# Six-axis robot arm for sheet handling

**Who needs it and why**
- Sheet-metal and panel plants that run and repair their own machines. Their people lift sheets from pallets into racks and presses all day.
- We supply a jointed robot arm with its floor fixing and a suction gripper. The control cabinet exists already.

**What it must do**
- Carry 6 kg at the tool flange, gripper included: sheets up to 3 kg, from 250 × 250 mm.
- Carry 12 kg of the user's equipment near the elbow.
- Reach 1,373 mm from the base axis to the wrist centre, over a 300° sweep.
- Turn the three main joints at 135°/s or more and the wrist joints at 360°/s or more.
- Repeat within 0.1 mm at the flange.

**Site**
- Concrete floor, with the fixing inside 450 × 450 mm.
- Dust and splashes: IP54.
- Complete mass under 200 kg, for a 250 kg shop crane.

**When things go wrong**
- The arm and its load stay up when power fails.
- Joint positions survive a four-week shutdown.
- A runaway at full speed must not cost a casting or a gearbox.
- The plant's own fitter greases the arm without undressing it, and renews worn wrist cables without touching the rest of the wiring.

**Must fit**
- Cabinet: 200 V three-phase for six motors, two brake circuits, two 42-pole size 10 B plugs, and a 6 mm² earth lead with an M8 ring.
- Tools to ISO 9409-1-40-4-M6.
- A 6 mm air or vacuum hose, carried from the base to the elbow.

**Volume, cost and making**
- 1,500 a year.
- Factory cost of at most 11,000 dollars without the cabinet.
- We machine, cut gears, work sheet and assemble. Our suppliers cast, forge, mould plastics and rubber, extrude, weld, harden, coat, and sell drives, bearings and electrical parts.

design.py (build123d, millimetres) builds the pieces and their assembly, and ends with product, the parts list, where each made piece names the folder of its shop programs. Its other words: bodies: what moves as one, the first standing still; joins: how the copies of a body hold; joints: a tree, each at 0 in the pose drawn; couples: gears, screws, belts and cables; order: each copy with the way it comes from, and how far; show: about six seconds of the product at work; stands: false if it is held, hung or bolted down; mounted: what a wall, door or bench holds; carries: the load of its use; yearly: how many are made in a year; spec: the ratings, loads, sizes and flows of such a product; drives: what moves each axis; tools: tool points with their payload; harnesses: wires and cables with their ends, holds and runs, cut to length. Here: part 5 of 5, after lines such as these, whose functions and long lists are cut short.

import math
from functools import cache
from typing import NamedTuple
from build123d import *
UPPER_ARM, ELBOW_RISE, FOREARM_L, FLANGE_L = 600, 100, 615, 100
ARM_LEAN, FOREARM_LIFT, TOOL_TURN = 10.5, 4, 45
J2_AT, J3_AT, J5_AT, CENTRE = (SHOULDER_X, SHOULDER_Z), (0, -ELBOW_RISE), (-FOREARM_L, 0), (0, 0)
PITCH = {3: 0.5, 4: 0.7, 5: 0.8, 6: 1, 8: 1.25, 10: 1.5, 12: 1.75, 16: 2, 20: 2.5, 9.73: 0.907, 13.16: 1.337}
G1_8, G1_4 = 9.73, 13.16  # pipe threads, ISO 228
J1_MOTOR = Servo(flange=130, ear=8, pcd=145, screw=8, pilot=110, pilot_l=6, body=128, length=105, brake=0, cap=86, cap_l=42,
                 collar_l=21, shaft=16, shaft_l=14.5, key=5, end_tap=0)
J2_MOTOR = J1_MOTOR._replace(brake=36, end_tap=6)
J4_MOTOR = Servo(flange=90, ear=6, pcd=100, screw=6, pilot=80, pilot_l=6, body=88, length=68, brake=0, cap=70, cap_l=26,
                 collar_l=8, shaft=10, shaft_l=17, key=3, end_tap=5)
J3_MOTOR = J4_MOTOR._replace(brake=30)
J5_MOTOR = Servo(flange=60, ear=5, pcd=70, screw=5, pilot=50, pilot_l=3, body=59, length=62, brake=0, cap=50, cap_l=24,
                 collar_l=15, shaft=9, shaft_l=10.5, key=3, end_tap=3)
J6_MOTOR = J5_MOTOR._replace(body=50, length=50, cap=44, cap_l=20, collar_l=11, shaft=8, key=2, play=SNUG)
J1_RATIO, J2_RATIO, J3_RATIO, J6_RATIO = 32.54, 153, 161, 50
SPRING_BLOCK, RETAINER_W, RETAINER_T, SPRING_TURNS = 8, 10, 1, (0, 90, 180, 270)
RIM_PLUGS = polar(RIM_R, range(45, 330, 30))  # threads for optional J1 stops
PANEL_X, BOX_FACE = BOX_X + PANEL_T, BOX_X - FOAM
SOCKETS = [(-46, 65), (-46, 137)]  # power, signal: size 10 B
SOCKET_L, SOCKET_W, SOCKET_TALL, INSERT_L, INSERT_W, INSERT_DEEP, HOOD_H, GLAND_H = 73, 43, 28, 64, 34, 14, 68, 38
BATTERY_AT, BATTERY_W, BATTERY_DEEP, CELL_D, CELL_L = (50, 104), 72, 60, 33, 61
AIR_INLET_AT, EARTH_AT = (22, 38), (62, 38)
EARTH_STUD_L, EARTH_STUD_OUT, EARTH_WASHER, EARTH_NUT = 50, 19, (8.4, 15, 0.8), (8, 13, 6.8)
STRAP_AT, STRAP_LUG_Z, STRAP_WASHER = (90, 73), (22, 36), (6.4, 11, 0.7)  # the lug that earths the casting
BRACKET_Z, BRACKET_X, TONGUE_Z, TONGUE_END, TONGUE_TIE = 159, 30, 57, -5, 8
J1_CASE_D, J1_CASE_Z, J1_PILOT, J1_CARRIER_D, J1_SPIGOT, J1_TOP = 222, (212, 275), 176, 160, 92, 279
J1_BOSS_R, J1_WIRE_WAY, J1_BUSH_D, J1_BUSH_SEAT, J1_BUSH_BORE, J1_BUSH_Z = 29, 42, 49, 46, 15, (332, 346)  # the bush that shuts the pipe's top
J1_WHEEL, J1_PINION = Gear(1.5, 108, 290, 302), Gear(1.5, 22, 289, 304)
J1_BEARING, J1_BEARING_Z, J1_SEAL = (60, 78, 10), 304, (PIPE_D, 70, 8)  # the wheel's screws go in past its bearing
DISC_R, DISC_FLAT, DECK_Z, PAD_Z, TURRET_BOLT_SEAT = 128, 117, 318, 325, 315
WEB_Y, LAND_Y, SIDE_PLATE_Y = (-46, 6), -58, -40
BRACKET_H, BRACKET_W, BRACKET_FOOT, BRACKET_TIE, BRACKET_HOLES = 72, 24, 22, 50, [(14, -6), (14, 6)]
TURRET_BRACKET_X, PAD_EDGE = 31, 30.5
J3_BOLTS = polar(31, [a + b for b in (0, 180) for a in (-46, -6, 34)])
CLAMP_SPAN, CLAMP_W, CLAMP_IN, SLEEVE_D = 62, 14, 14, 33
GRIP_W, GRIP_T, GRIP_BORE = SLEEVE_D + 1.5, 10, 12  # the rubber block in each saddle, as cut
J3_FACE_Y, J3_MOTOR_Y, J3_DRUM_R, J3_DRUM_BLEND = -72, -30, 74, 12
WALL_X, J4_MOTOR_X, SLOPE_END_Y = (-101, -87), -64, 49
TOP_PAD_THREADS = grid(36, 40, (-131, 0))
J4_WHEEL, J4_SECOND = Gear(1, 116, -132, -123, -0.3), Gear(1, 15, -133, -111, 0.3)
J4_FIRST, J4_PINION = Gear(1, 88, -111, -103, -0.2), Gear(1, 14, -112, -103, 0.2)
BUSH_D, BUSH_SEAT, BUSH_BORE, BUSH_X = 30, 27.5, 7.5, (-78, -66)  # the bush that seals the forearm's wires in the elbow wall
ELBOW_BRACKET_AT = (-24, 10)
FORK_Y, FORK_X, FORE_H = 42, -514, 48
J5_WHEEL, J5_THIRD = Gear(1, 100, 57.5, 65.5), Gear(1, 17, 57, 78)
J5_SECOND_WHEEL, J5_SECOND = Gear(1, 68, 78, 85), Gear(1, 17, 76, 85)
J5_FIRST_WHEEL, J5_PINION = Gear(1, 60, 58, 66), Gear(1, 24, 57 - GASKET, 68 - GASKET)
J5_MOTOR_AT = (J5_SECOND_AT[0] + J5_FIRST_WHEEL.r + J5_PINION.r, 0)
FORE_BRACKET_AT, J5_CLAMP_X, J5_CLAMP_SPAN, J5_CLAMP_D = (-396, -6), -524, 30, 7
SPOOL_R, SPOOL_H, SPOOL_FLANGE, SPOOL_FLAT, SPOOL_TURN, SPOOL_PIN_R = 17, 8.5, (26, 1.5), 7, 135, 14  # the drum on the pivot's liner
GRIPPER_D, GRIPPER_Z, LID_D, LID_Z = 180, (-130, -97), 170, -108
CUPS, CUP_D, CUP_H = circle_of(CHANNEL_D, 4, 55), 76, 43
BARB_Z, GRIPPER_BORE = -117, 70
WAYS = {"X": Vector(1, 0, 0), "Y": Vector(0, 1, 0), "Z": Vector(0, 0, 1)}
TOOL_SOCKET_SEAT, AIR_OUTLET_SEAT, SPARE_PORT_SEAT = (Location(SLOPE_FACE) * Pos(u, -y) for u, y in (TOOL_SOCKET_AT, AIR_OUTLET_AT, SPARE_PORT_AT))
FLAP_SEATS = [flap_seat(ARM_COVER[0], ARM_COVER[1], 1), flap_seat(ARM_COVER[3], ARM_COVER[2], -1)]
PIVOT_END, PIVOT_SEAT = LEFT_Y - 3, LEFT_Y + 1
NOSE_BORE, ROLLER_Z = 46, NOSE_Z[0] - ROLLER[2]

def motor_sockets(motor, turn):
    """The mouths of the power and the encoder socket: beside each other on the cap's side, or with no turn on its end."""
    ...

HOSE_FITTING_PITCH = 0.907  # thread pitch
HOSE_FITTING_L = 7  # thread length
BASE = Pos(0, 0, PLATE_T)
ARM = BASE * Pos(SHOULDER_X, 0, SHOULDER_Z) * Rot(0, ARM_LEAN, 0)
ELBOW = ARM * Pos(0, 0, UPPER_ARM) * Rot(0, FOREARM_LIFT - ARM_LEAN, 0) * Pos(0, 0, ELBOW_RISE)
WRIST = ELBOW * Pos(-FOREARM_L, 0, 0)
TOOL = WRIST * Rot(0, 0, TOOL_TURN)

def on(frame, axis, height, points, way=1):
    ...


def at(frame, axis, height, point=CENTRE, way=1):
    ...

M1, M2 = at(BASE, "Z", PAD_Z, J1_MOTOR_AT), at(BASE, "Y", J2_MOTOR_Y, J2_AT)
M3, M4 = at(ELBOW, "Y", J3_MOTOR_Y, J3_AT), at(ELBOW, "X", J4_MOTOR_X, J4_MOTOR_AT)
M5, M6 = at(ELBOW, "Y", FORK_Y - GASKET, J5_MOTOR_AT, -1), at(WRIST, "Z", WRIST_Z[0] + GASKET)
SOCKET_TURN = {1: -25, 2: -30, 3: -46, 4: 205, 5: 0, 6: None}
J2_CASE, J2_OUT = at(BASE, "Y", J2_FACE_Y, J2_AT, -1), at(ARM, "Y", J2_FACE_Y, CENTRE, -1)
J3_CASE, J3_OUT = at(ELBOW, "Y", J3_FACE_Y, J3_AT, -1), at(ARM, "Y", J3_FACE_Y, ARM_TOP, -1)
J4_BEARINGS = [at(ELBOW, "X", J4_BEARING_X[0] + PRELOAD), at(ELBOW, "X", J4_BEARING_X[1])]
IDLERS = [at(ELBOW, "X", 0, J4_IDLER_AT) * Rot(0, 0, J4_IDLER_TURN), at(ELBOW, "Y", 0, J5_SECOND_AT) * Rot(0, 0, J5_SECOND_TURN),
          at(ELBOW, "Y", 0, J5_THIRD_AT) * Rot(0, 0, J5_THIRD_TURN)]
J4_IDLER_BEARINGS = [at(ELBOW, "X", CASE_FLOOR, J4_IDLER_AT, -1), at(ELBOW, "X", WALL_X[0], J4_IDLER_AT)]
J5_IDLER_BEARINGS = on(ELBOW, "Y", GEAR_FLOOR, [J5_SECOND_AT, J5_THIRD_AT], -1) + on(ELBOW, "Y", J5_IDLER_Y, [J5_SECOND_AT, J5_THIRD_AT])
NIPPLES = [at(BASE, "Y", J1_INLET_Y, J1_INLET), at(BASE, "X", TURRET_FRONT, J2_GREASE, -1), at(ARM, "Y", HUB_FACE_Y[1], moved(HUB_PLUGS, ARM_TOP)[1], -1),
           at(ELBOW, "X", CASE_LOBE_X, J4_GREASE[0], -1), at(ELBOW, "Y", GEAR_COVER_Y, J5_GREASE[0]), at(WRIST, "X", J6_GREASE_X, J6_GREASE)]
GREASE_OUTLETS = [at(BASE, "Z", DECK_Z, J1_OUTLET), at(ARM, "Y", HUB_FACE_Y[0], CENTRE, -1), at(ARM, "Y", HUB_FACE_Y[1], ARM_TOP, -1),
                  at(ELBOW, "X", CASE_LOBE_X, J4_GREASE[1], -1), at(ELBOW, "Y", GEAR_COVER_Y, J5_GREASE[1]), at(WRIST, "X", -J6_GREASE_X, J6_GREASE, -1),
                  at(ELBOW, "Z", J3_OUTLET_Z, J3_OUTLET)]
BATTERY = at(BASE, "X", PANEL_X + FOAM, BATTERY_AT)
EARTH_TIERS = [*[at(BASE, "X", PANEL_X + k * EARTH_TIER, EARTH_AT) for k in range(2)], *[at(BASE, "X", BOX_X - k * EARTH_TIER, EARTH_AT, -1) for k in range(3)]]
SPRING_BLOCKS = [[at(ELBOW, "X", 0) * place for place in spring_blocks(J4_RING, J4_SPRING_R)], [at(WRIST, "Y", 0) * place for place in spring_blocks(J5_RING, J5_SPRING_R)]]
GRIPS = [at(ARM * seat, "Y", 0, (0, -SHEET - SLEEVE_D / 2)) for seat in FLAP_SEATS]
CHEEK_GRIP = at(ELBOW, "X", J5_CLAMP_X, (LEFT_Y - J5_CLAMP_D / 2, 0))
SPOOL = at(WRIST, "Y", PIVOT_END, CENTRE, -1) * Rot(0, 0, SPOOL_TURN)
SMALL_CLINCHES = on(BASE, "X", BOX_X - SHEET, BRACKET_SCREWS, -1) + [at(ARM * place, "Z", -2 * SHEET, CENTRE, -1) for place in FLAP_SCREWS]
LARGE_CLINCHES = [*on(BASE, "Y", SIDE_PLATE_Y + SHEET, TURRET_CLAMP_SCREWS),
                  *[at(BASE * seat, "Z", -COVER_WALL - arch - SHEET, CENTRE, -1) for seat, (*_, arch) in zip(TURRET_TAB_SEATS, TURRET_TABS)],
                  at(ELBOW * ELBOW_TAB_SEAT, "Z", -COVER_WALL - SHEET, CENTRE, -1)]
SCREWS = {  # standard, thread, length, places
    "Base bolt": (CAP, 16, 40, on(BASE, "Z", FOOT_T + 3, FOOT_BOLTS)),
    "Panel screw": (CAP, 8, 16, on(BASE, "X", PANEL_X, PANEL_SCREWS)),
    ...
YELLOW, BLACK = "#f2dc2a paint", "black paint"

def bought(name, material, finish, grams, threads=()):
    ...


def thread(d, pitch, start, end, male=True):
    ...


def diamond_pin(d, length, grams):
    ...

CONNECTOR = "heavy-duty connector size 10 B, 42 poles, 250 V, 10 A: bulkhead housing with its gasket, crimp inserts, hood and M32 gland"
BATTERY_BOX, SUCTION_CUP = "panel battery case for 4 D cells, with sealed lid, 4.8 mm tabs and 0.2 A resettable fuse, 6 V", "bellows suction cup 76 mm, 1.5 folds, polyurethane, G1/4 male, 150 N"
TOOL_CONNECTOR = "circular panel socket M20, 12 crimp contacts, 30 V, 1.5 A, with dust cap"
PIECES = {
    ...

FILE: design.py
    "Gear case dowel": {"bought": "ISO2338 6x16"}, "Gear cover dowel": {"bought": "ISO2338 4x10"}, "Wrist dowel": {"bought": "ISO2338 4x10"},
    "Joint dowel": diamond_pin(8, 16, 5.2), "Tool dowel": diamond_pin(6, 12, 2.2),
    "Foot dowel": {"bought": "ISO2338 10x20"}, "J2 case dowel": {"bought": "ISO2338 6x16"}, "J3 case dowel": {"bought": "ISO2338 5x16"},
    "Hub dowel": {"bought": "ISO2338 4x10"}, "Liner dowel": {"bought": "ISO2338 3x10"}, "Earth stud": {"bought": f"ROD M8x{EARTH_STUD_L}"},
    "Earth washer": bought("toothed lock washer M8, DIN 6798 A, 8.4 x 15 x 0.8", "steel", "zinc steel", 0.8),
    "Strap washer": bought("toothed lock washer M6, DIN 6798 A, 6.4 x 11 x 0.7", "steel", "zinc steel", 0.4),
    "Wheel key": bought("parallel key DIN6885 A 3 x 3 x 6, steel C45", "steel", "bright steel", 0.4),
    "J5 shim": bought("shim ring 48 x 52 x 0.5, steel", "steel", "bright steel", 1.2),
    "J1 sealing bush": bought("slit cable sealing insert 49 x 14, for 15 to 19 mm, nitrile rubber", "rubber NBR", "black rubber", 29),
    "J5 cable grip": bought("nitrile rubber tube 3.5 x 8, 12 long, slit", "rubber NBR", "black rubber", 0.6),
    "Sealing bush": bought("slit cable sealing insert 30 x 12, for 6 to 9 mm, nitrile rubber", "rubber NBR", "black rubber", 9),
    "J1 pinion washer": bought("conical lock washer M10, 10.2 x 21 x 2.2", "steel", "blackened steel", 4),
    "J4 pinion washer": bought("lock washer M5, DIN 127 B, 5.1 x 9.2 x 1.2", "steel", "blackened steel", 0.4),
    "Sealing ring": bought("flat sealing ring DIN 7603 6 x 10 x 1, copper, for M6", "copper", "copper", 0.4),
    "Small clinch nut": {"bought": "CLINCH M4"}, "Large clinch nut": {"bought": "CLINCH M5"},
    "Shaft end washer": bought("large washer M3, 3.2 x 13 x 1", "steel", "zinc steel", 1),
    "Grease nipple": bought("grease nipple M6, DIN 71412 A, straight", "zinc steel", "zinc steel", 3.1, thread(6, 1, 0, -5.5)),
    "Rim plug": bought("threaded blanking plug M12, polyethylene", "HDPE", "#f2dc2a plastic", 1, thread(12, 1.75, 0, -8)),
    "J2 bumper": bought("nitrile rubber tube 18 x 40, 24 long, 90 Shore A", "rubber NBR", "black rubber", 29),
    "J3 bumper": bought("nitrile rubber tube 13 x 30, 24 long, 90 Shore A", "rubber NBR", "black rubber", 17),
    "Elbow plug": bought("threaded blanking plug M6, polyethylene", "HDPE", "#f2dc2a plastic", 0.3, thread(6, 1, 0, -8)),
    "Port plug": bought("blind grommet for a 10 mm hole in 2 mm sheet, nitrile rubber", "rubber NBR", "#f2dc2a rubber", 1),
    "Lug plug": bought("threaded blanking plug M8, polyethylene", "HDPE", "#f2dc2a plastic", 0.5, thread(8, 1.25, 0, -8)),
    "Panel socket": bought(CONNECTOR, "aluminium", "#8f8d96 paint", 190),
    "Plug hood": bought(CONNECTOR, "aluminium", "#8f8d96 paint", 230),
    "Plug gland": bought(CONNECTOR, "brass", "brass", 110),
    "Battery case": bought(BATTERY_BOX, "ABS", "black plastic", 110),
    "Battery lid": bought(BATTERY_BOX, "ABS", "black plastic", 45),
    "Cell": bought("alkaline cell LR20, size D, 1.5 V", "steel", "#b87333 paint", 140),
    "Air inlet": bought("bulkhead push-in fitting M14x1.5, 6 mm tube, straight, 10 bar", "brass", "nickel", 35, thread(14, 1.5, 0, -10)),
    "Air outlet": bought("bulkhead fitting M14x1.5, 6 mm tube, with elbow and hose tail, 10 bar", "brass", "brass", 60, thread(14, 1.5, 0, -10)),
    "Air fitting nut": bought("hex lock nut M14x1.5, 17 across flats, 4 high", "brass", "nickel", 3, thread(14, 1.5, 0, 4, False)),
    "Tool socket": bought(TOOL_CONNECTOR, "zinc", BLACK, 40, thread(20, 1.5, 0, -10)),
    "Tool socket cap": bought(TOOL_CONNECTOR, "HDPE", "#4f93d8 plastic", 1),
    "Tool socket nut": bought("hex lock nut M20x1.5, 24 across flats, 3 high", "brass", "nickel", 5, thread(20, 1.5, 0, 3, False)),
    "Cup fitting": bought(SUCTION_CUP, "aluminium", "aluminium", 24, thread(G1_4, PITCH[G1_4], 0, 8)),
    "Suction cup": bought(SUCTION_CUP, "rubber", "#1c2f96 plastic", 38),  # polyurethane
    "Hose barb": bought("hose barb fitting G1/8, hose 8 mm, straight, brass", "brass", "nickel", 13, thread(G1_8, PITCH[G1_8], -HOSE_FITTING_PITCH, -HOSE_FITTING_L)),
}

COUNTS = {**{name: len(screw[3]) for name, screw in SCREWS.items()}, "Rim plug": len(RIM_PLUGS), "Elbow plug": len(TOP_PAD_THREADS) + 1, "Motor washer": 8, "J3 bolt O ring": len(J3_BOLTS),
          **dict.fromkeys(("Anchor stud", "Anchor washer", "Anchor nut", "Base washer", "Cell", "Cup fitting", "Suction cup", "J5 idler bearing outer"), 4),
          **dict.fromkeys(("Panel socket", "Plug hood", "Plug gland", "Large motor O ring", "Small motor O ring", "Arm cable clamp", "Arm cable grip", "Gear case dowel", "Gear cover dowel",
                           "Wrist dowel", "Foot dowel", *[f"{b} {ring}" for b in ("J4 bearing", "J4 idler bearing", "J5 bearing") for ring in ("inner", "outer")]), 2)}


def copies(text):
    """The copies in a list of names; a name without a number stands for all copies of that piece."""
    return [copy for name in text.split(", ") for copy in ([name] if "-" in name or "@" in name else [f"{name}-{k + 1}" for k in range(COUNTS.get(name, 1))])]


def of_wheel(piece, wheel):
    """The copies of a spring or its block in the first or second split wheel."""
    return ", ".join(f"{piece}-{len(SPRING_TURNS) * wheel + k + 1}" for k in range(len(SPRING_TURNS)))


def spot(frame, x=0, y=0, z=0):
    return [round(c, 3) for c in (frame * Pos(x, y, z)).position]


def way(frame, x=0, y=0, z=0):
    return [round(c, 6) for c in ((frame * Pos(x, y, z)).position - frame.position).normalized()]


# ================================================================ links and joints
BODIES = {
    "base": copies("Floor plate, Base"),
    "turret": copies("Turret, Turret bolt, J1 reducer case, J1 turret O ring, Centre bearing outer, J1 pipe seal, J1 stop dog, Stop dog screw, J1 motor, J1 encoder, "
                     "J1 motor screw, Motor washer, Large motor O ring, J2 motor, J2 brake, J2 encoder, J2 motor screw, J2 reducer case, J2 case bolt, J2 case O ring, "
                     "Turret side plate, Side plate screw, Turret cable clamp, Turret clamp screw, Turret cover, Turret cover screw, Cable bracket-1, Bracket screw-1, "
                     "Bracket screw-2, Grease nipple-1, Grease nipple-2, Grease plug-1, Sealing ring-1, "
                     "Large clinch nut-1, Large clinch nut-2, Large clinch nut-3, Large clinch nut-4, Joint dowel-2, J2 case dowel, Lug plug, J1 sealing bush"),
    "upper arm": copies("Upper arm, J2 reducer carrier, J2 output O ring, J2 hub bolt, J2 bumper, Arm cable cover, Arm cover screw, Arm cable clamp, Arm clamp screw, "
                        "J3 reducer carrier, J3 output O ring, J3 adapter plate, J3 hub bolt, Grease nipple-3, Grease plug-2, Grease plug-3, Sealing ring-2, "
                        "Sealing ring-3, J2 stop, J2 stop screw, J2 hub O ring, J3 bolt O ring, Small clinch nut-3, Small clinch nut-4, Small clinch nut-5, Small clinch nut-6, "
                        "Joint dowel-3, Joint dowel-4, Arm cable grip"),
    "elbow": copies("Elbow housing, J3 reducer case, J3 case bolt, J3 case O ring, J3 stop, J3 motor, J3 brake, J3 encoder, J3 motor screw, Small motor O ring, J4 motor, "
                    "J4 encoder, J4 motor screw, J4 gear case, Gear case dowel, Gear case bolt, J4 bearing outer, J4 idler bearing outer, J4 seal, J4 pipe seal, "
                    "Elbow connector plate, Connector plate screw, Tool socket, Tool socket cap, Tool socket nut, Air outlet, Air fitting nut-2, Elbow cover, "
                    "Elbow cover screw, Cable bracket-2, Bracket screw-3, Bracket screw-4, Grease nipple-4, Grease plug-4, Sealing ring-4, J3 stop screw, J4 gasket, "
                    "Large clinch nut-5, J3 bumper, J3 case dowel, Grease plug-7, Sealing ring-7, Sealing bush, Elbow plug, Port plug"),
    "forearm": copies("Forearm, Forearm bolt, J4 final gear, J4 cable pipe, J4 seal collar, J4 bearing inner, J5 motor, J5 encoder, J5 motor screw, J5 bearing outer, "
                      "J5 idler bearing outer, J5 seal, J5 gasket, J5 gear cover, Gear cover dowel, Gear cover screw, J5 cable clamp, J5 clamp screw, J5 cable cover, "
                      "Cable cover screw, Cable bracket-3, Bracket screw-5, Bracket screw-6, Grease nipple-5, Grease plug-5, Sealing ring-5, Motor gasket-1, "
                      "J4 setting ring, J4 ring screw, J4 bearing spacer, Hub dowel-1, J5 shim, Cable cover seal, J5 cable grip, J4 ring retainer, "
                      f"{of_wheel('Spring block', 0)}, {of_wheel('Ring spring', 0)}"),
    "wrist": copies("Wrist housing, J5 final gear, J5 hub screw, J5 hollow pivot, Pivot screw, J5 bearing inner, Wrist gasket, Wrist flange body, Wrist dowel, Wrist screw, "
                    "J6 motor, J6 encoder, J6 motor screw, Circular spline, J6 second adapter, Spline screw, J6 first adapter, J6 bearing outer, Nose screw, Grease plug-6, "
                    "Sealing ring-6, Motor gasket-2, J5 setting ring, J5 ring screw, Hub dowel-2, Pivot liner, Grease nipple-6, Spline O ring, Roller O ring, "
                    f"Liner dowel, J5 ring retainer, {of_wheel('Spring block', 1)}, {of_wheel('Ring spring', 1)}"),
    "flange": copies("Tool flange, J6 bearing inner, Flexspline, J6 ring, Flexspline screw, Tool dowel, Gripper adapter, Tool screw, Gripper gasket, Gripper disc, "
                     "Gripper screw, Cup fitting, Suction cup, Hose barb"),
    "J1 centre gear": copies("J1 centre gear, J1 reducer input, Centre gear screw, Centre bearing inner"),
    "J1 rotor": copies("J1 rotor, J1 pinion, J1 pinion washer, J1 pinion nut"),
    "J2 rotor": copies("J2 rotor, J2 reducer input, J2 input screw"),
    "J3 rotor": copies("J3 rotor, J3 reducer input, J3 input screw"),
    "J4 idler": copies("J4 intermediate gear, J4 first wheel, Wheel key-1, J4 idler bearing inner"),
    "J4 rotor": copies("J4 rotor, J4 pinion, J4 pinion washer, J4 pinion screw"),
    "J5 third gear": copies("J5 third gear, J5 second wheel, Wheel key-3, J5 idler bearing inner-2, J5 idler bearing inner-4"),
    "J5 second gear": copies("J5 second gear, J5 first wheel, Wheel key-2, J5 idler bearing inner-1, J5 idler bearing inner-3"),
    "J5 rotor": copies("J5 rotor, J5 pinion, Shaft end washer-1, J5 pinion screw"),
    "J6 rotor": copies("J6 rotor, Wave generator, Shaft end washer-2, Wave generator screw"),
}


def hinge(name, carrier, body, place, span=None):
    return {"name": name, "type": "hinge", "on": carrier, "moves": body, "at": spot(place), "axis": way(place, z=1)} | ({"range": span} if span else {})


def shaft(body, carrier, place):
    return hinge(body, carrier, body, place)


ELBOW_BEND = FOREARM_LIFT - ARM_LEAN
# The ranges are those of the bare robot. The controller's interlocks keep the tool off the turret and this gripper off the forearm (J5 within 110)
JOINTS = [  # J2 counts forward, J3 and J5 upward; the hard stops lie 1, 2 and 4 to 5 degrees beyond the ranges of J1, J2 and J3
    hinge("J1", "base", "turret", at(BASE, "Z", J1_CASE_Z[1]), [-170, 170]),
    hinge("J2", "turret", "upper arm", J2_CASE, [-90 + ARM_LEAN, 160 + ARM_LEAN]),
    hinge("J3", "upper arm", "elbow", at(ELBOW, "Y", J3_FACE_Y, J3_AT), [-155 - ELBOW_BEND, 160 - ELBOW_BEND]),
    hinge("J4", "elbow", "forearm", J4_BEARINGS[1], [-190, 190]),
    hinge("J5", "forearm", "wrist", at(WRIST, "Y", 0), [90 - 140, 90 + 140]),
    hinge("J6", "wrist", "flange", at(WRIST, "Z", ROLLER_Z), [-360 - TOOL_TURN, 360 - TOOL_TURN]),
    shaft("J1 centre gear", "turret", at(BASE, "Z", J1_BEARING_Z)), shaft("J1 rotor", "turret", M1), shaft("J2 rotor", "turret", M2),
    shaft("J3 rotor", "elbow", M3), shaft("J4 idler", "elbow", J4_IDLER_BEARINGS[1]), shaft("J4 rotor", "elbow", M4),
    shaft("J5 third gear", "forearm", J5_IDLER_BEARINGS[3]), shaft("J5 second gear", "forearm", J5_IDLER_BEARINGS[2]),
    shaft("J5 rotor", "forearm", at(ELBOW, "Y", FORK_Y, J5_MOTOR_AT)), shaft("J6 rotor", "wrist", M6),
]


def mesh(follows, pinion, drive, wheel, between):
    return {"follows": follows, "drive": drive, "ratio": -wheel.teeth / pinion.teeth, "between": copies(between)}


def unit(follows, drive, ratio, between):
    return {"follows": follows, "drive": drive, "ratio": ratio, "between": copies(between), "unit": True}

COUPLES = [
    unit("J1 centre gear", "J1", J1_RATIO, "J1 reducer input, J1 reducer carrier"),
    mesh("J1 rotor", J1_PINION, "J1 centre gear", J1_WHEEL, "J1 pinion, J1 centre gear"),
    unit("J2 rotor", "J2", -J2_RATIO, "J2 reducer input, J2 reducer carrier"),
    unit("J3 rotor", "J3", -J3_RATIO, "J3 reducer input, J3 reducer carrier"),
    mesh("J4 idler", J4_SECOND, "J4", J4_WHEEL, "J4 intermediate gear, J4 final gear"),
    mesh("J4 rotor", J4_PINION, "J4 idler", J4_FIRST, "J4 pinion, J4 first wheel"),
    mesh("J5 third gear", J5_THIRD, "J5", J5_WHEEL, "J5 third gear, J5 final gear"),
    mesh("J5 second gear", J5_SECOND, "J5 third gear", J5_SECOND_WHEEL, "J5 second gear, J5 second wheel"),
    mesh("J5 rotor", J5_PINION, "J5 second gear", J5_FIRST_WHEEL, "J5 pinion, J5 first wheel"),
    unit("J6 rotor", "J6", -J6_RATIO, "Wave generator, Flexspline"),
]
# N m at the joint: J1 and J2, and the peak of J6, are the reducers' ratings; the others stay within motor torque x ratio x efficiency.
DRIVES = [{"joint": axis, "by": [f"{axis} motor-1", f"{axis} rotor-1"], "rated": rated, "peak": peak, "speed": speed, "brake": axis in ("J2", "J3")}
          for axis, rated, peak, speed in (("J1", 490, 1225, 150), ("J2", 412, 1029, 160), ("J3", 129, 386, 170), ("J4", 45, 90, 400), ("J5", 26, 52, 400), ("J6", 15, 34, 500))]

PRESSED = {
    "Floor plate-1": "Foot dowel", "Base-1": "Joint dowel-1", "Turret-1": "J1 pipe seal, Joint dowel-2, J1 sealing bush", "J1 centre gear-1": "Centre bearing inner",
    "J2 reducer case-1": "J2 case dowel", "J3 reducer case-1": "J3 case dowel",
    "Upper arm-1": "Joint dowel-3, Joint dowel-4", "Elbow housing-1": "J4 pipe seal, J4 idler bearing outer-2, Gear case dowel, Sealing bush",
    "J4 gear case-1": "J4 seal, J4 idler bearing outer-1", "J4 intermediate gear-1": "J4 first wheel",
    "J4 final gear-1": "J4 cable pipe, J4 bearing inner", "J5 gear cover-1": "J5 idler bearing outer-3, J5 idler bearing outer-4",
    "Forearm-1": "J5 seal, J5 idler bearing outer-1, J5 idler bearing outer-2, Gear cover dowel, Hub dowel-1",
    "J5 second gear-1": "J5 first wheel", "J5 third gear-1": "J5 second wheel", "Wrist housing-1": "Hub dowel-2",
    "J5 final gear-1": "J5 bearing inner-1", "J5 hollow pivot-1": "J5 bearing inner-2, Pivot liner, Liner dowel", "Wrist flange body-1": "Wrist dowel", "Tool flange-1": "Tool dowel, J6 bearing inner",
    "Tool socket-1": "Tool socket cap", "Base cable bracket-1": "Small clinch nut-1, Small clinch nut-2",
    "Arm cable clamp-1": "Small clinch nut-3, Small clinch nut-4", "Arm cable clamp-2": "Small clinch nut-5, Small clinch nut-6",
    "Turret side plate-1": "Large clinch nut-1, Large clinch nut-2, Large clinch nut-3, Large clinch nut-4", "Elbow connector plate-1": "Large clinch nut-5",
}
BONDED = {"Turret-1": "Centre bearing outer", "J4 gear case-1": "J4 bearing outer", "Forearm-1": "J5 bearing outer", "J2 stop-1": "J2 bumper", "J3 stop-1": "J3 bumper"}
# Dowels (m6) and shaft seals are drawn at their nominal size; as sold they have their interference
# Screws of the joints and motor shafts go in with threadlocker, which also seals the threads that open into a gear room; it is not listed as a join
JOINS = [[copy, seat, how] for how, seats in (("press", PRESSED), ("glue", BONDED)) for seat, held in seats.items() for copy in copies(held)]
JOINS.append(["Port plug-1", "Elbow connector plate-1", "press"])


# ================================================================ order of assembly
def put(text, frame=None, side="+Z", travel=100):
    """A step: the copies come from that side of a frame."""
    step = {"put": copies(text)}
    return step if frame is None else step | {"from": way(frame, *WAYS[side[1]] * (1 if side[0] == "+" else -1)), "travel": travel}


def drive_in(text):
    """A step that drives screws along their own axis."""
    name, _, number = copies(text)[0].rpartition("-")
    *_, length, locations = SCREWS[name]
    return put(text, locations[int(number) - 1], "+Z", length + 40)


def plugged(*axes):
    """The steps that close the grease outlets of those axes."""
    return [step for k in axes for step in (put(f"Sealing ring-{k}", GREASE_OUTLETS[k - 1], "+Z", 50), drive_in(f"Grease plug-{k}"))]


def earthed(*tiers):
    """The steps that put a washer and a nut on the earth stud."""
    return [put(f"Earth {piece}-{k}", EARTH_TIERS[k - 1], "+Z", 80) for k in tiers for piece in ("washer", "nut")]


def rings(piece, *numbers):
    return ", ".join(f"{piece} {ring}-{k}" for k in numbers for ring in ("outer", "inner"))


def group(name, frame, side, travel, *steps):
    """A sub-assembly that is built aside, and the step that fits it."""
    return [{"group": name, "steps": list(steps)}, put("@" + name, frame, side, travel)]


def clinched(sheet):
    """The steps that press a sheet piece's nuts in."""
    seats = {f"{size} clinch nut-{k}": place for size, found in (("Small", SMALL_CLINCHES), ("Large", LARGE_CLINCHES)) for k, place in enumerate(found, 1)}
    return [put(sheet), *[put(nut, seats[nut], "+Z", 12) for nut in copies(PRESSED[sheet])]]


def cluster(number, pinion, wheel, end, side):
    """A pinion shaft gets its key, and its wheel from that end; then it slides into its bearing."""
    place = IDLERS[number - 1]
    return group(f"idler {number}", ELBOW, side, 100, put(pinion), put(f"Wheel key-{number}", place, "+X", 20), put(wheel, place, end, 40))


def saddled(number, end):
    """Grip and saddle go round the laid harness beyond the end of their flap; they are slid under the flap with it and screwed tight."""
    aside, step = group(f"saddle {number}", None, "", 0, *clinched(f"Arm cable clamp-{number}"), put(f"Arm cable grip-{number}", ARM * FLAP_SEATS[number - 1], "+Z", 50))
    seat = ARM * FLAP_SEATS[number - 1]
    return [aside, step | {"path": [[24 * c for c in way(seat, y=end)], [80 * c for c in way(seat, z=1)]]},
            drive_in(f"Arm clamp screw-{2 * number - 1}, Arm clamp screw-{2 * number}")]


def sprung(axis, wheel):
    """The steps that lay a setting ring on its wheel and shut its springs in."""
    frame = SPRING_BLOCKS[wheel][0]
    return [*[put(text, frame, "+Z", 60) for text in (f"{axis} setting ring", of_wheel("Spring block", wheel), of_wheel("Ring spring", wheel), f"{axis} ring retainer")],
            drive_in(f"{axis} ring screw")]


J6_UNIT = group(
    "J6 unit", WRIST, "-Z", 130, put("Wrist flange body"), put("Wrist dowel", WRIST), put("Motor gasket-2", WRIST),
    put("J6 motor, J6 rotor, J6 encoder", WRIST), drive_in("J6 motor screw"),
    put("Wave generator", WRIST, "-Z"), put("Shaft end washer-2", WRIST, "-Z"), drive_in("Wave generator screw"),
    *group("J6 spline", WRIST, "-Z", 60, put("J6 first adapter"), put("Circular spline", WRIST), put("J6 second adapter", WRIST), drive_in("Spline screw"), *plugged(6),
           put("Grease nipple-6", NIPPLES[5]), put("Spline O ring", WRIST), put("Roller O ring", WRIST, "-Z")),
    *group("J6 output", WRIST, "-Z", 60, put("Tool flange"), put("Tool dowel", TOOL, "-Z"), put(rings("J6 bearing", 1), WRIST),
           put("J6 ring", WRIST), put("Flexspline", WRIST), drive_in("Flexspline screw")),
    drive_in("Nose screw"), put("Wrist gasket", WRIST))
# Each bearing is pressed by the ring that is tight. The sprung rings give way as the covers pull the last pinions upright, so nothing is set by hand.
FOREARM_UNIT = group(
    "forearm unit", ELBOW, "-X", 120, put("Forearm"), put("J5 seal", ELBOW, "+Y"), put("J5 shim", ELBOW, "-Y"), put("Hub dowel-1", ELBOW, "+X"),
    put(rings("J5 idler bearing", 1, 2), ELBOW, "+Y"), put("Gear cover dowel", ELBOW, "+Y"), put("Motor gasket-1", M5, "+Z", 140),
    *group("J5 drive", M5, "+Z", 140, put("J5 motor, J5 rotor, J5 encoder"), put("J5 pinion", M5, "-Z"), put("Shaft end washer-1", M5, "-Z"), drive_in("J5 pinion screw")),
    put("J5 motor screw", M5, "+Z", 130), put("Cable bracket-3", M5, "+Z", 130), put("Bracket screw-5, Bracket screw-6", M5, "+Z", 130),
    *group("wrist casting", WRIST, "-X", 130, put("Wrist housing"), put("Hub dowel-2", WRIST, "+Y")),
    *group("right pivot", WRIST, "+Y", 100, put("J5 final gear"), put(rings("J5 bearing", 1), WRIST, "-Y"), *sprung("J5", 1)),
    drive_in("J5 hub screw"),
    *group("left pivot", WRIST, "-Y", 100, put("J5 hollow pivot"), put("Liner dowel", WRIST, "-Y"), put(rings("J5 bearing", 2), WRIST, "+Y")),
    drive_in("Pivot screw"), put("Pivot liner", WRIST, "-Y"),
    *cluster(2, "J5 second gear", "J5 first wheel", "-Z", "+Y"), *cluster(3, "J5 third gear", "J5 second wheel", "+Z", "+Y"), put("J5 gasket", ELBOW, "+Y"),
    *group("J5 lid", ELBOW, "+Y", 60, put("J5 gear cover"), put(rings("J5 idler bearing", 3, 4), ELBOW, "-Y"), put("Grease nipple-5", NIPPLES[4]), *plugged(5)),
    drive_in("Gear cover screw"),
    *group("J4 spindle", ELBOW, "+X", 60, put("J4 gear case"), put(rings("J4 idler bearing", 1), ELBOW, "+X"),
           *group("J4 output", ELBOW, "+X", 100, put("J4 final gear"), put("J4 cable pipe", ELBOW, "+X"), put(rings("J4 bearing", 2), ELBOW, "-X"),
                  *sprung("J4", 0)),
           put("J4 bearing spacer", ELBOW, "-X"), put(rings("J4 bearing", 1), ELBOW, "-X"), put("J4 seal", ELBOW, "-X"), put("J4 seal collar", ELBOW, "-X"),
           put("Grease nipple-4", NIPPLES[3]), *plugged(4)),
    drive_in("Forearm bolt"), *cluster(1, "J4 intermediate gear", "J4 first wheel", "+Z", "+X"))
ELBOW_UNIT = group(
    "elbow unit", ARM, "+Y", 120, put("Elbow housing"), put("J4 pipe seal", ELBOW, "-X"), put(rings("J4 idler bearing", 2), ELBOW, "-X"), put("Gear case dowel", ELBOW, "-X"),
    put("J4 gasket", ELBOW, "-X"), put("J3 stop", ELBOW, "-Y"), drive_in("J3 stop screw"), put("J3 bumper", ELBOW, "-Y"), *plugged(7),
    put("Elbow plug-1", ELBOW, "+X"), put("Cable bracket-2", ELBOW, "+X", 150), put("Bracket screw-3, Bracket screw-4", ELBOW, "+X", 150),
    *group("J4 drive", M4, "+Z", 200, put("J4 motor, J4 rotor, J4 encoder"), put("Small motor O ring-2", M4, "-Z"), put("J4 pinion", M4, "-Z"), put("J4 pinion washer", M4, "-Z"),
           drive_in("J4 pinion screw")),
    put("J4 motor screw", M4, "+Z", 150),
    *group("J3 reducer", J3_CASE, "+Z", 80, put("J3 reducer case, J3 reducer carrier, J3 reducer input"), put("J3 case dowel", J3_CASE, "-Z"),
           put("J3 case O ring", J3_CASE, "-Z"), put("J3 output O ring", J3_CASE)),
    drive_in("J3 case bolt"),
    *group("J3 drive", M3, "+Z", 200, put("J3 motor, J3 rotor, J3 brake, J3 encoder"), put("Small motor O ring-1", M3, "-Z")),
    put("J3 motor screw", M3, "+Z", 180), drive_in("J3 input screw"))
ORDER = [
    put("Floor plate"), put("Anchor stud", BASE), put("Anchor washer", BASE), put("Anchor nut", BASE), put("Foot dowel", BASE),
    *group("base casting", BASE, "+Z", 100, put("Base"), put("Strap washer", BASE, "-Z"), drive_in("Strap screw"),
           put("Bottom seal", BASE, "-Z"), put("Base bottom plate", BASE, "-Z"), drive_in("Bottom plate screw")),
    put("Joint dowel-1", BASE), put("J1 pipe liner", BASE), put("Base washer", BASE, "+Z", 220),
    put("Base bolt", BASE, "+Z", 250), put("Rim plug", BASE), put("Panel seal", BASE, "+X"), put("J1 stop", BASE), drive_in("J1 stop bolt"),
    *group("J1 reducer", BASE, "+Z", 100, put("J1 reducer case, J1 reducer carrier, J1 reducer input"), put("Pipe O ring, J1 inner O ring, J1 outer O ring", BASE, "-Z"),
           put("J1 cable pipe", BASE, "-Z", 150), drive_in("Pipe screw")),
    put("J1 reducer bolt", BASE, "+Z", 150),
    *group("centre gear", BASE, "+Z", 100, put("J1 centre gear"), put(rings("Centre bearing", 1), BASE)),
    drive_in("Centre gear screw"), put("J1 turret O ring", BASE),
    *group("turret casting", BASE, "+Z", 100, put("Turret"), put("J1 pipe seal", BASE, "-Z"), put("J1 stop dog", BASE, "-Z"), drive_in("Stop dog screw"),
           put("Joint dowel-2", BASE, "-Z"), put("Lug plug", BASE), put("Grease nipple-1", NIPPLES[0]), put("Grease nipple-2", NIPPLES[1]), *plugged(1)),
    drive_in("Turret bolt"),
    *group("side plate", BASE, "+X", 300, *clinched("Turret side plate-1")), drive_in("Side plate screw"),
    put("Cable bracket-1", BASE), drive_in("Bracket screw-1, Bracket screw-2"),
    *group("J1 drive", M1, "+Z", 300, put("J1 motor, J1 rotor, J1 encoder"), put("Large motor O ring-1", M1, "-Z"), put("J1 pinion", M1, "-Z"), put("J1 pinion washer", M1, "-Z"),
           put("J1 pinion nut", M1, "-Z")),
    put("Motor washer-1, Motor washer-2, Motor washer-3, Motor washer-4", M1, "+Z", 250), put("J1 motor screw", M1, "+Z", 250),
    *group("J2 reducer", J2_CASE, "+Z", 120, put("J2 reducer case, J2 reducer carrier, J2 reducer input"), put("J2 case dowel", J2_CASE, "-Z"),
           put("J2 case O ring", J2_CASE, "-Z"), put("J2 output O ring", J2_CASE)),
    drive_in("J2 case bolt"),
    *group("J2 drive", M2, "+Z", 250, put("J2 motor, J2 rotor, J2 brake, J2 encoder"), put("Large motor O ring-2", M2, "-Z")),
    put("Motor washer-5, Motor washer-6, Motor washer-7, Motor washer-8", M2, "+Z", 220), put("J2 motor screw", M2, "+Z", 220), drive_in("J2 input screw"),
    *group("arm casting", ARM, "-Y", 120, put("Upper arm"), put("J2 stop", ARM, "+Y"), drive_in("J2 stop screw"), put("J2 bumper", ARM, "+Y"), put("J2 hub O ring", ARM, "+Y"),
           put("Joint dowel-3, Joint dowel-4", ARM, "+Y")),
    drive_in("J2 hub bolt"), put("J3 adapter plate", ARM, "+Y"), put("J3 bolt O ring", ARM, "+Y"),
    *ELBOW_UNIT, drive_in("J3 hub bolt"), *plugged(2, 3), put("Grease nipple-3", NIPPLES[2]), *FOREARM_UNIT, put("Gear case bolt", ELBOW, "-X", 160),
    put("Elbow plug-2, Elbow plug-3, Elbow plug-4, Elbow plug-5", ELBOW), put("Sealing bush", ELBOW, "+X", 150), put("J1 sealing bush", BASE),
    *group("panel", BASE, "+X", 180, put("Connector panel"), put("Panel socket", BASE, "+X"), drive_in("Socket screw"),
           put("Battery seal", BASE, "+X"), put("Battery case", BASE, "+X"), drive_in("Battery screw"),
           put("Cell", BASE, "+X"), put("Battery lid", BASE, "+X"), drive_in("Battery lid screw"),
           put("Air inlet", BASE, "+X"), put("Air fitting nut-1", BASE, "-X"),
           *group("earth stud", BASE, "+X", 60, put("Earth stud"), put("Earth nut-1", BASE, "+X"), put("Earth washer-1", BASE, "-X")), *earthed(3, 4, 5),
           *group("base bracket", BASE, "-X", 100, *clinched("Base cable bracket-1")), drive_in("Base bracket screw")),
    drive_in("Panel screw"), *earthed(2), put("Turret cable clamp", BASE, "-Y"), drive_in("Turret clamp screw"),
    put("Arm cable cover", ARM, "-Y"), drive_in("Arm cover screw"), *saddled(1, -1), *saddled(2, 1),
    *group("elbow connectors", ELBOW, "+X", 140, *clinched("Elbow connector plate-1"), put("Tool socket, Tool socket cap", ELBOW * TOOL_SOCKET_SEAT),
           put("Tool socket nut", ELBOW * TOOL_SOCKET_SEAT, "-Z"), put("Air outlet", ELBOW * AIR_OUTLET_SEAT), put("Air fitting nut-2", ELBOW * AIR_OUTLET_SEAT, "-Z"),
           put("Port plug", ELBOW * SPARE_PORT_SEAT)),
    drive_in("Connector plate screw"), *J6_UNIT, drive_in("Wrist screw"), put("J5 cable grip", ELBOW, "-Y"), put("J5 cable clamp", ELBOW, "-Y"), drive_in("J5 clamp screw"),
    put("Cable cover seal", ELBOW, "-Y"), put("J5 cable cover", ELBOW, "-Y"), drive_in("Cable cover screw"),
    put("Elbow cover", ELBOW, "+Y", 200), drive_in("Elbow cover screw-1"), drive_in("Elbow cover screw-2, Elbow cover screw-3"),
    put("Turret cover", BASE, "+Y", 250), drive_in("Turret cover screw-1"), drive_in("Turret cover screw-2"), drive_in("Turret cover screw-3, Turret cover screw-4"),
    *group("gripper", TOOL, "-Z", 60, put("Gripper disc"), put("Cup fitting, Suction cup", TOOL, "-Z"), put("Hose barb", TOOL, "+X"), put("Gripper gasket", TOOL),
           put("Gripper adapter", TOOL), drive_in("Gripper screw")),
    drive_in("Tool screw"), put("Plug hood, Plug gland", BASE, "+X"),
]


# ================================================================ wiring
# The cabinet holds the amplifiers, the processor and the stop circuit; its stop buttons cut servo power, short the motors' phases and let the brakes fall.
#   power cable and lower socket: six three-phase outputs, 200 V (J1, J2 6.4 A; J3, J4 2.7 A; J5 1.3 A; J6 1 A), and 90 V, 0.3 A for each brake (J2, J3);
#   signal cable and upper socket: 5 V, 0.2 A and a screened, twisted serial pair for each encoder; 24 V, 1 A, six inputs and four outputs for the tool socket.
# Four cells on the panel keep the encoders' counts with 6 V, under 1 mA, on wires of their own, also with the cabinet unplugged.
# A hose takes air or vacuum from the panel to the elbow. The hose from there to the gripper's barb, its valve and the vacuum source are the user's and are not fitted.
# Each screen runs on a pin of its own from the encoder's case to the cabinet's earth bar.
def plug(copy, kind, place, **more):
    return {"on": copy, "by": kind, "at": spot(place), "out": way(place, z=1), "row": way(place, x=1)} | more


def hold(place, **how):
    return {"at": spot(place), "along": way(place, z=1)} | how


def led(frame, *points):
    return [spot(frame, *point) for point in points]


def tied(*via):
    return {"via": list(via), "cover": "ties"}


def sleeved(*via):
    return {"via": list(via), "cover": f"light grey sleeve {SLEEVE_D - 1}"}


def strand(gauge, colour):
    return f"AWG{gauge} PTFE flex {colour}"


AXES = {  # motor, its place, wire gauge, amps, power plug, encoder plug
    1: (J1_MOTOR, M1, 16, 6.4, "M17 4", "M12 8"), 2: (J2_MOTOR, M2, 16, 6.4, "M17 6", "M12 8"),
    3: (J3_MOTOR, M3, 20, 2.7, "M12 power 6", "M8 8"), 4: (J4_MOTOR, M4, 20, 2.7, "M12 power 4", "M8 8"),
    5: (J5_MOTOR, M5, 24, 1.3, "Micro-Fit 2x2", "Micro-Fit 2x4"), 6: (J6_MOTOR, M6, 24, 1, "Micro-Fit 2x2", "Micro-Fit 2x4")}
ANGLED = {3: {"exit": way(ELBOW, y=-1)}, 4: {"exit": way(ELBOW, x=-1)}}
PHASES = (("U", "red"), ("V", "white"), ("W", "black"), ("PE", "green-yellow"))
TOOL_LINES = ("+24V", "0V tool", "RI1", "RI2", "RI3", "RI4", "hand broken", "air pressure", "RO1", "RO2", "RO3", "RO4")
POWER_LINES = [  # net, far end, gauge, colour, amps
    *[("PE" if phase == "PE" else f"J{k} {phase}", f"motor{k}.{pin}", gauge, colour, amps * (phase != "PE"))
      for k, (_, _, gauge, amps, *_) in AXES.items() for pin, (phase, colour) in enumerate(PHASES, 1)],
    *[(f"J{k} brake{pole}", f"motor{k}.{pin}", 22, colour, 0.3) for k in (2, 3) for pin, pole, colour in ((5, "+", "yellow"), (6, "-", "blue"))]]
ENCODER_LINES = ((1, "+5V", 24, "red", 0.2), (2, "0V", 24, "black", 0.2), (3, "RD+", 26, "white", 0.02), (4, "RD-", 26, "brown", 0.02), (7, "screen", 26, "green", 0))
SIGNAL_LINES = [
    *[(f"J{k} {net}", f"encoder{k}.{pin}", gauge, colour, amps) for k in AXES for pin, net, gauge, colour, amps in ENCODER_LINES],
    *[(net, f"tool.{pin}", 24, "orange" if pin == 1 else "blue" if pin == 2 else "grey", 1 if pin < 3 else 0.2) for pin, net in enumerate(TOOL_LINES, 1)]]
SCREENED = [f"encoder{k}.{pin}" for k in AXES for pin in (3, 4, 7)]
CELL_LINES = (("+6V", "backup.1", 5, "violet"), ("0V cells", "return.1", 6, "black"))
SERIAL_PAIR = {"kind": "2x0.14 screened twisted pair robot cable with drain wire", "d": 2.6}
FINE_PAIR = {"kind": "2x0.08 screened twisted pair robot cable with drain wire", "d": 2}
WRIST_PLUGS = dict(zip(("motor6", "encoder6"), on(ELBOW, "Y", -18, [(-424, -26), (-424, 26)])))  # the J6 branch parts here, and is renewed by itself


def motor_plugs(*axes):
    return {f"{name}{k}": plug(f"J{k} encoder-1", kind, AXES[k][1] * mouth, keyed="by the length of its branch", **ANGLED.get(k, {}))
            for k in axes for name, kind, mouth in zip(("motor", "encoder"), AXES[k][4:], motor_sockets(AXES[k][0], SOCKET_TURN[k]))}


def inline(kind, place, out, mate):
    return {"by": kind, "mates": mate, "body": "forearm", "at": spot(place), "out": way(place, z=out), "row": way(place, x=1)}


def earth_ring(tier, out):
    """The ring under one of the earth stud's washers."""
    return {"on": "Earth stud-1", "by": "ring M8", "at": spot(EARTH_TIERS[tier - 1]), "out": way(BASE, *out), "row": way(EARTH_TIERS[tier - 1], z=1)}


AIR_TAIL = Pos(0, 0, -18) * Rot(180, 0, 0)

CUFF = GRIP_T / 2 + 3  # from the middle of a grip to where the sleeve ends
ARM_HARNESS = {
    "name": "Arm harness", "after": "Gear case bolt-1",
    "ends": {
        **{name: plug("Connector panel-1", "heavy-duty 42", at(BASE, "X", PANEL_X - INSERT_DEEP, SOCKETS[k], -1), drawn=f"Panel socket-{k + 1}", amps=10, keyed="coding pins")
           for k, name in enumerate(("power", "signal"))},
        **motor_plugs(1, 2, 3, 4, 5),
        **{name: inline(kind, place, 1, f"Wrist harness.to {name}") for (name, place), kind in zip(WRIST_PLUGS.items(), AXES[6][4:])},
        "cells": plug("Battery case-1", "spade 4.8", at(BATTERY, "Z", -BATTERY_DEEP, (0, -17), -1), pitch=8),
        "backup": {"by": "splice", "at": spot(BASE, 72, 20, 58), "along": way(BASE, 1, 1, 0.5)},
        "return": {"by": "splice", "at": spot(BASE, 72, 22, 42), "along": way(BASE, 1, 1, -0.3)},
        "earth": earth_ring(4, (0, -1, 0.6)),
        "inlet": plug("Air inlet-1", "fitting", at(BASE, "X", PANEL_X, AIR_INLET_AT) * AIR_TAIL),
        "outlet": plug("Air outlet-1", "fitting", ELBOW * AIR_OUTLET_SEAT * AIR_TAIL),
        "tool": plug("Elbow connector plate-1", "M17 12", at(ELBOW * TOOL_SOCKET_SEAT, "Z", -10, CENTRE, -1), drawn="Tool socket-1", fitted_in_place=True)},
    "holds": {
        "foot": hold(at(BASE, "X", 48, (0, 48))),
        "base": hold(at(BASE, "X", TONGUE_TIE, (0, TONGUE_Z - 9)), tie="Base cable bracket-1"),
        "boss": hold(at(BASE, "Z", sum(J1_BUSH_Z) / 2), by="J1 sealing bush-1"),
        "turret": hold(at(BASE, "Z", PAD_Z + BRACKET_H - 5, (TURRET_BRACKET_X - 9, 0)), tie="Cable bracket-1"),
        "shoulder": hold(at(BASE, "Y", 85, (-10, 505))),
        "window": hold(at(BASE, "Y", SIDE_PLATE_Y - 16, (64, 358)), tie="Turret cable clamp-1"),
        "low": hold(GRIPS[0], by="Arm cable grip-1", after="Arm clamp screw-1"),
        "high": hold(GRIPS[1], by="Arm cable grip-2", after="Arm clamp screw-3"),
        "low cuff": hold(at(GRIPS[0], "Z", -CUFF)),
        "high cuff": hold(at(GRIPS[1], "Z", CUFF)),
        "elbow": hold(at(ELBOW, "Y", ELBOW_BRACKET_AT[0], (J4_MOTOR_X + BRACKET_TIE, ELBOW_BRACKET_AT[1] - SLEEVE_D / 2 - 1)), tie="Cable bracket-2"),
        "bush": hold(at(ELBOW, "X", sum(BUSH_X) / 2), by="Sealing bush-1"),
        "forearm": hold(at(ELBOW, "X", FORE_BRACKET_AT[0], (FORK_Y - BRACKET_TIE, FORE_BRACKET_AT[1] + 3)), tie="Cable bracket-3")},
    "runs": [
        ["power", 128, "foot"], ["signal", 155, "foot"], ["cells", 95, "foot"], ["backup", 35, "foot"], ["return", 35, "foot"],
        ["earth", 140, "foot"], ["inlet", 108, "foot"], ["foot", 40, "base"],
        {"via": ["base", 410, *led(BASE, (-50, 0, 52), (-80, 0, 88), (-48, 0, 122), (-6, 0, 160), (0, 0, 230), (0, 0, 310)), "boss"], "cover": "braid"}, ["boss", 61, "turret"],
        tied("turret", 160, *led(BASE, (30, -15, 440), (75, -5, 452)), "motor1"), tied("turret", 220, *led(BASE, (40, 0, 465), (100, 20, 465)), "encoder1"),
        tied("turret", 185, *led(BASE, (15, 10, 480)), "shoulder"), ["shoulder", 95, "motor2"], ["shoulder", 95, "encoder2"],
        tied("turret", 235, *led(BASE, (40, -8, 430), (80, 5, 425), (80, 15, 380), (66, -20, 358)), "window"),
        sleeved("window", 480 - CUFF, *led(BASE, (55, -118, 342), (37, -170, 338), (0, -205, 341), (-50, -215, 350), (-100, -205, 369), (-128, -195, 414), (-133, -190, 468),
                                    (-132, -178, 527)), "low cuff"),
        ["low cuff", CUFF, "low"], tied("low", 350, *led(ARM, (0, -135, 230), (0, -135, 410)), "high"), ["high", CUFF, "high cuff"],
        sleeved("high cuff", 355 - CUFF, *led(ELBOW, (-9, -192, -139), (-7, -195, -85), (-5, -178, -35), (-10, -120, -4)), "elbow"),
        tied("elbow", 140, *led(ELBOW, (17, 2, 2), (44, 30, -12)), "motor3"), tied("elbow", 150, *led(ELBOW, (17, 2, 2), (46, 30, -22)), "encoder3"),
        ["elbow", 48, "motor4"], ["elbow", 78, "encoder4"],
        ["elbow", 115, *led(ELBOW, (0, 15, 0)), "tool"], ["elbow", 102, "outlet"],
        ["elbow", 85, *led(ELBOW, (-22, 0, -2)), "bush"], ["bush", 335, *led(ELBOW, (-200, 0, 0)), "forearm"],
        ["forearm", 52, "motor5"], ["forearm", 54, "encoder5"], ["forearm", 55, "motor6"], ["forearm", 80, *led(ELBOW, (-424, 18, 6)), "encoder6"]],
    "wires": [
        *[[net, f"{socket}.{pin}", far, strand(gauge, colour), amps] for socket, lines in (("power", POWER_LINES), ("signal", SIGNAL_LINES))
          for pin, (net, far, gauge, colour, amps) in enumerate(lines, 1) if far not in SCREENED],
        ["PE", "power.42", "earth.1", strand(14, "green-yellow")],
        ["0V cells", "cells.2", "return.1", strand(22, "black"), 0.001], ["+6V", "cells.1", "backup.1", strand(22, "violet"), 0.001],
        *[[net, splice, f"encoder{k}.{pin}", strand(26, colour), 0.001] for net, splice, pin, colour in CELL_LINES for k in AXES]],
    "cables": [
        {"kind": "PU hose 6x4", "d": 6, "from": "inlet", "to": "outlet"},
        *[SERIAL_PAIR | {"from": "signal", "to": f"encoder{k}",
           "cores": [[net, str(pin), far[-1], colour, amps] for pin, (net, far, _, colour, amps) in enumerate(SIGNAL_LINES, 1) if far in SCREENED and f"r{k}." in far]}
          for k in AXES]]}

# It is plugged and tied with the J6 unit still outside. The slack is drawn back through the pivot, tied to the liner's drum and coiled round it
# like a clock spring: J5 winds it from one turn to one and three quarters, which bends the strands and does not twist them.
COIL_Y = PIVOT_END - 5
COIL = [(6, -23), (30, -19), (46, 0), (32, 24), (0, 31), (-22, 22), (-31, 0), (-22, -22), (0, -31), (35, -28), (62, -10)]  # x, z as laid
WRIST_HARNESS = {
    "name": "Wrist harness", "after": "Connector plate screw-1",
    "ends": {**motor_plugs(6),
             **{f"to {name}": inline(kind, place, -1, f"Arm harness.{name}") for (name, place), kind in zip(WRIST_PLUGS.items(), AXES[6][4:])}},
    "holds": {
        "hatch": hold(at(ELBOW, "X", -450, (-56, 0))),
        "cheek": hold(CHEEK_GRIP, by="J5 cable grip-1", after="J5 clamp screw-1"),
        "drum": hold(at(SPOOL, "X", 0, (SPOOL_R + 2.7, PIVOT_END - COIL_Y)), tie="Pivot liner-1", after="Wrist screw-1"),
        "wrist": hold(at(WRIST, "Z", 33, (0, -25)), tie="J6 encoder-1")},
    "runs": [
        ["to motor6", 55, "hatch"], ["to encoder6", 55, "hatch"], {"via": ["hatch", 76, "cheek"], "cover": "braid"},
        {"via": ["drum", 330, *led(WRIST, *[(x, COIL_Y, z) for x, z in COIL]), "cheek"], "cover": "braid"},
        ["drum", 90, *led(WRIST, (-18, COIL_Y, 1), (-9, COIL_Y, 4), (-2, -52, 2), (0, -38, 3), (0, -29, 14)), "wrist"],
        ["wrist", 65, *led(WRIST, (-7, -10, 66)), "motor6"], ["wrist", 65, *led(WRIST, (7, -10, 66)), "encoder6"]],
    "wires": [
        *[[net, f"to {far}", far, strand(gauge, colour), amps] for net, far, gauge, colour, amps in POWER_LINES + SIGNAL_LINES if "r6." in far and far not in SCREENED],
        *[[net, f"to encoder6.{pin}", f"encoder6.{pin}", strand(26, colour), 0.001] for net, _, pin, colour in CELL_LINES]],
    "cables": [FINE_PAIR | {"from": "to encoder6", "to": "encoder6",
                            "cores": [[net, far[-1], far[-1], colour, amps] for net, far, _, colour, amps in SIGNAL_LINES if far in SCREENED and "r6." in far]}]}


def cabinet_cable(name, k, kind, lines, d, length, end):
    """A connecting cable, from its plug on the panel to where it lies on the floor; the metres to the cabinet are left out"""
    tail = at(BASE, "X", PANEL_X + SOCKET_TALL + HOOD_H + GLAND_H, SOCKETS[k])
    return {"name": name, "after": "Plug hood-1",
            "ends": {"plug": plug(f"Panel socket-{k + 1}", "heavy-duty 42", tail, drawn=f"Plug gland-{k + 1}", amps=10, keyed="coding pins"),
                     "cabinet": {"by": "open", "at": [*end, d / 2], "out": [-1, 0, 0]}},
            "runs": [["plug", length, "cabinet"]],
            "cables": [{"kind": f"{len(lines)}x0.25 {kind}", "d": d, "from": "plug", "to": "cabinet",
                        "cores": [[net, str(pin), str(pin), f"{shade} AWG{gauge}", amps] for pin, (net, _, gauge, shade, amps) in lines]}]}


EARTH_LEAD = {
    "name": "Earth lead", "after": "Panel screw-1",
    "ends": {"bolt": earth_ring(2, (0, 1, 0)),
             "cabinet": {"by": "open", "at": [520, 10, 3], "out": [-1, 0, 0]}},
    "runs": [["bolt", 395, *led(BASE, (195, 100, 38), (260, 80, 16), (360, 35, -16)), "cabinet"]],
    "wires": [["PE", "bolt.1", "cabinet.1", "6 mm2 green-yellow"]]}
EARTH_STRAP = {  # it is screwed to the casting before the bottom is shut, and goes on the stud while the panel is held off
    "name": "Earth strap", "after": "Base-1",
    "ends": {"lug": plug("Base-1", "ring M6", at(BASE, "Y", STRAP_AT[1], (STRAP_AT[0], STRAP_LUG_Z[0]), -1), row=way(BASE, z=-1)), "stud": earth_ring(5, (0, 0.6, 1))},
    "runs": [["lug", 150, *led(BASE, (86, 44, 26), (80, 50, 50), (100, 74, 60), (124, 78, 60)), "stud"]],
    "wires": [["PE", "lug.1", "stud.1", "6 mm2 flex green-yellow"]]}
HARNESSES = [ARM_HARNESS, WRIST_HARNESS, EARTH_LEAD, EARTH_STRAP,
             cabinet_cable("Power cable", 0, "screened cable", [*enumerate(POWER_LINES, 1), (42, ("PE", "", 14, "green-yellow", 0))], 19, 280, (540, -70)),
             cabinet_cable("Signal cable", 1, "screened twisted pair cable", [*enumerate(SIGNAL_LINES, 1)], 17, 340, (560, -30))]

product = {
    "name": "Six-axis industrial robot arm, 6 kg, with suction gripper",
    "yearly": 1500,
    "pieces": PIECES,
    "bodies": BODIES,
    "joins": JOINS,
    "joints": JOINTS,
    "couples": COUPLES,
    "drives": DRIVES,
    "tools": [{"on": "Tool flange-1", "at": spot(TOOL, z=-FLANGE_L), "payload_kg": 6}],
    "carries": [{"on": ["Tool flange-1"], "newtons": 60}, {"on": ["J4 gear case-1"], "newtons": 120}],
    "harnesses": HARNESSES,
    "order": ORDER,
    "stands": False,
    "mounted": copies("Floor plate, Anchor stud"),
    # IP54: the J1 to J4 motors have sealed round plugs under their open covers; base, forearm and wrist are closed rooms with seals and bushes
    "spec": {"grams": 134000 + 36500 + 2400, "volts": 200, "ip": 54,
             "flows": [{"of": "air", "bar": 0.8, "in": spot(TOOL, *CUPS[0], GRIPPER_Z[0] - 10), "out": spot(TOOL, GRIPPER_D / 2 + 22, 0, BARB_Z), "bore": 5}]},
    "show": [
        {"move": {"J1": -40, "J2": 55, "J3": 11, "J5": 40, "J6": 40}, "seconds": 1.3},
        {"move": {"J2": 68, "J3": 16, "J5": 48}, "seconds": 0.6},
        {"move": {"J2": 20, "J3": 16, "J5": 0}, "seconds": 0.9},
        {"move": {"J1": 135, "J2": 35, "J3": 35, "J4": 90, "J5": 45, "J6": -135}, "seconds": 1.9},
        {"move": {"J2": 50, "J3": 55, "J5": 90}, "seconds": 0.6},
        {"move": {"J1": 0, "J2": 0, "J3": 0, "J4": 0, "J5": 0, "J6": 0}, "seconds": 1.6},
    ],
}
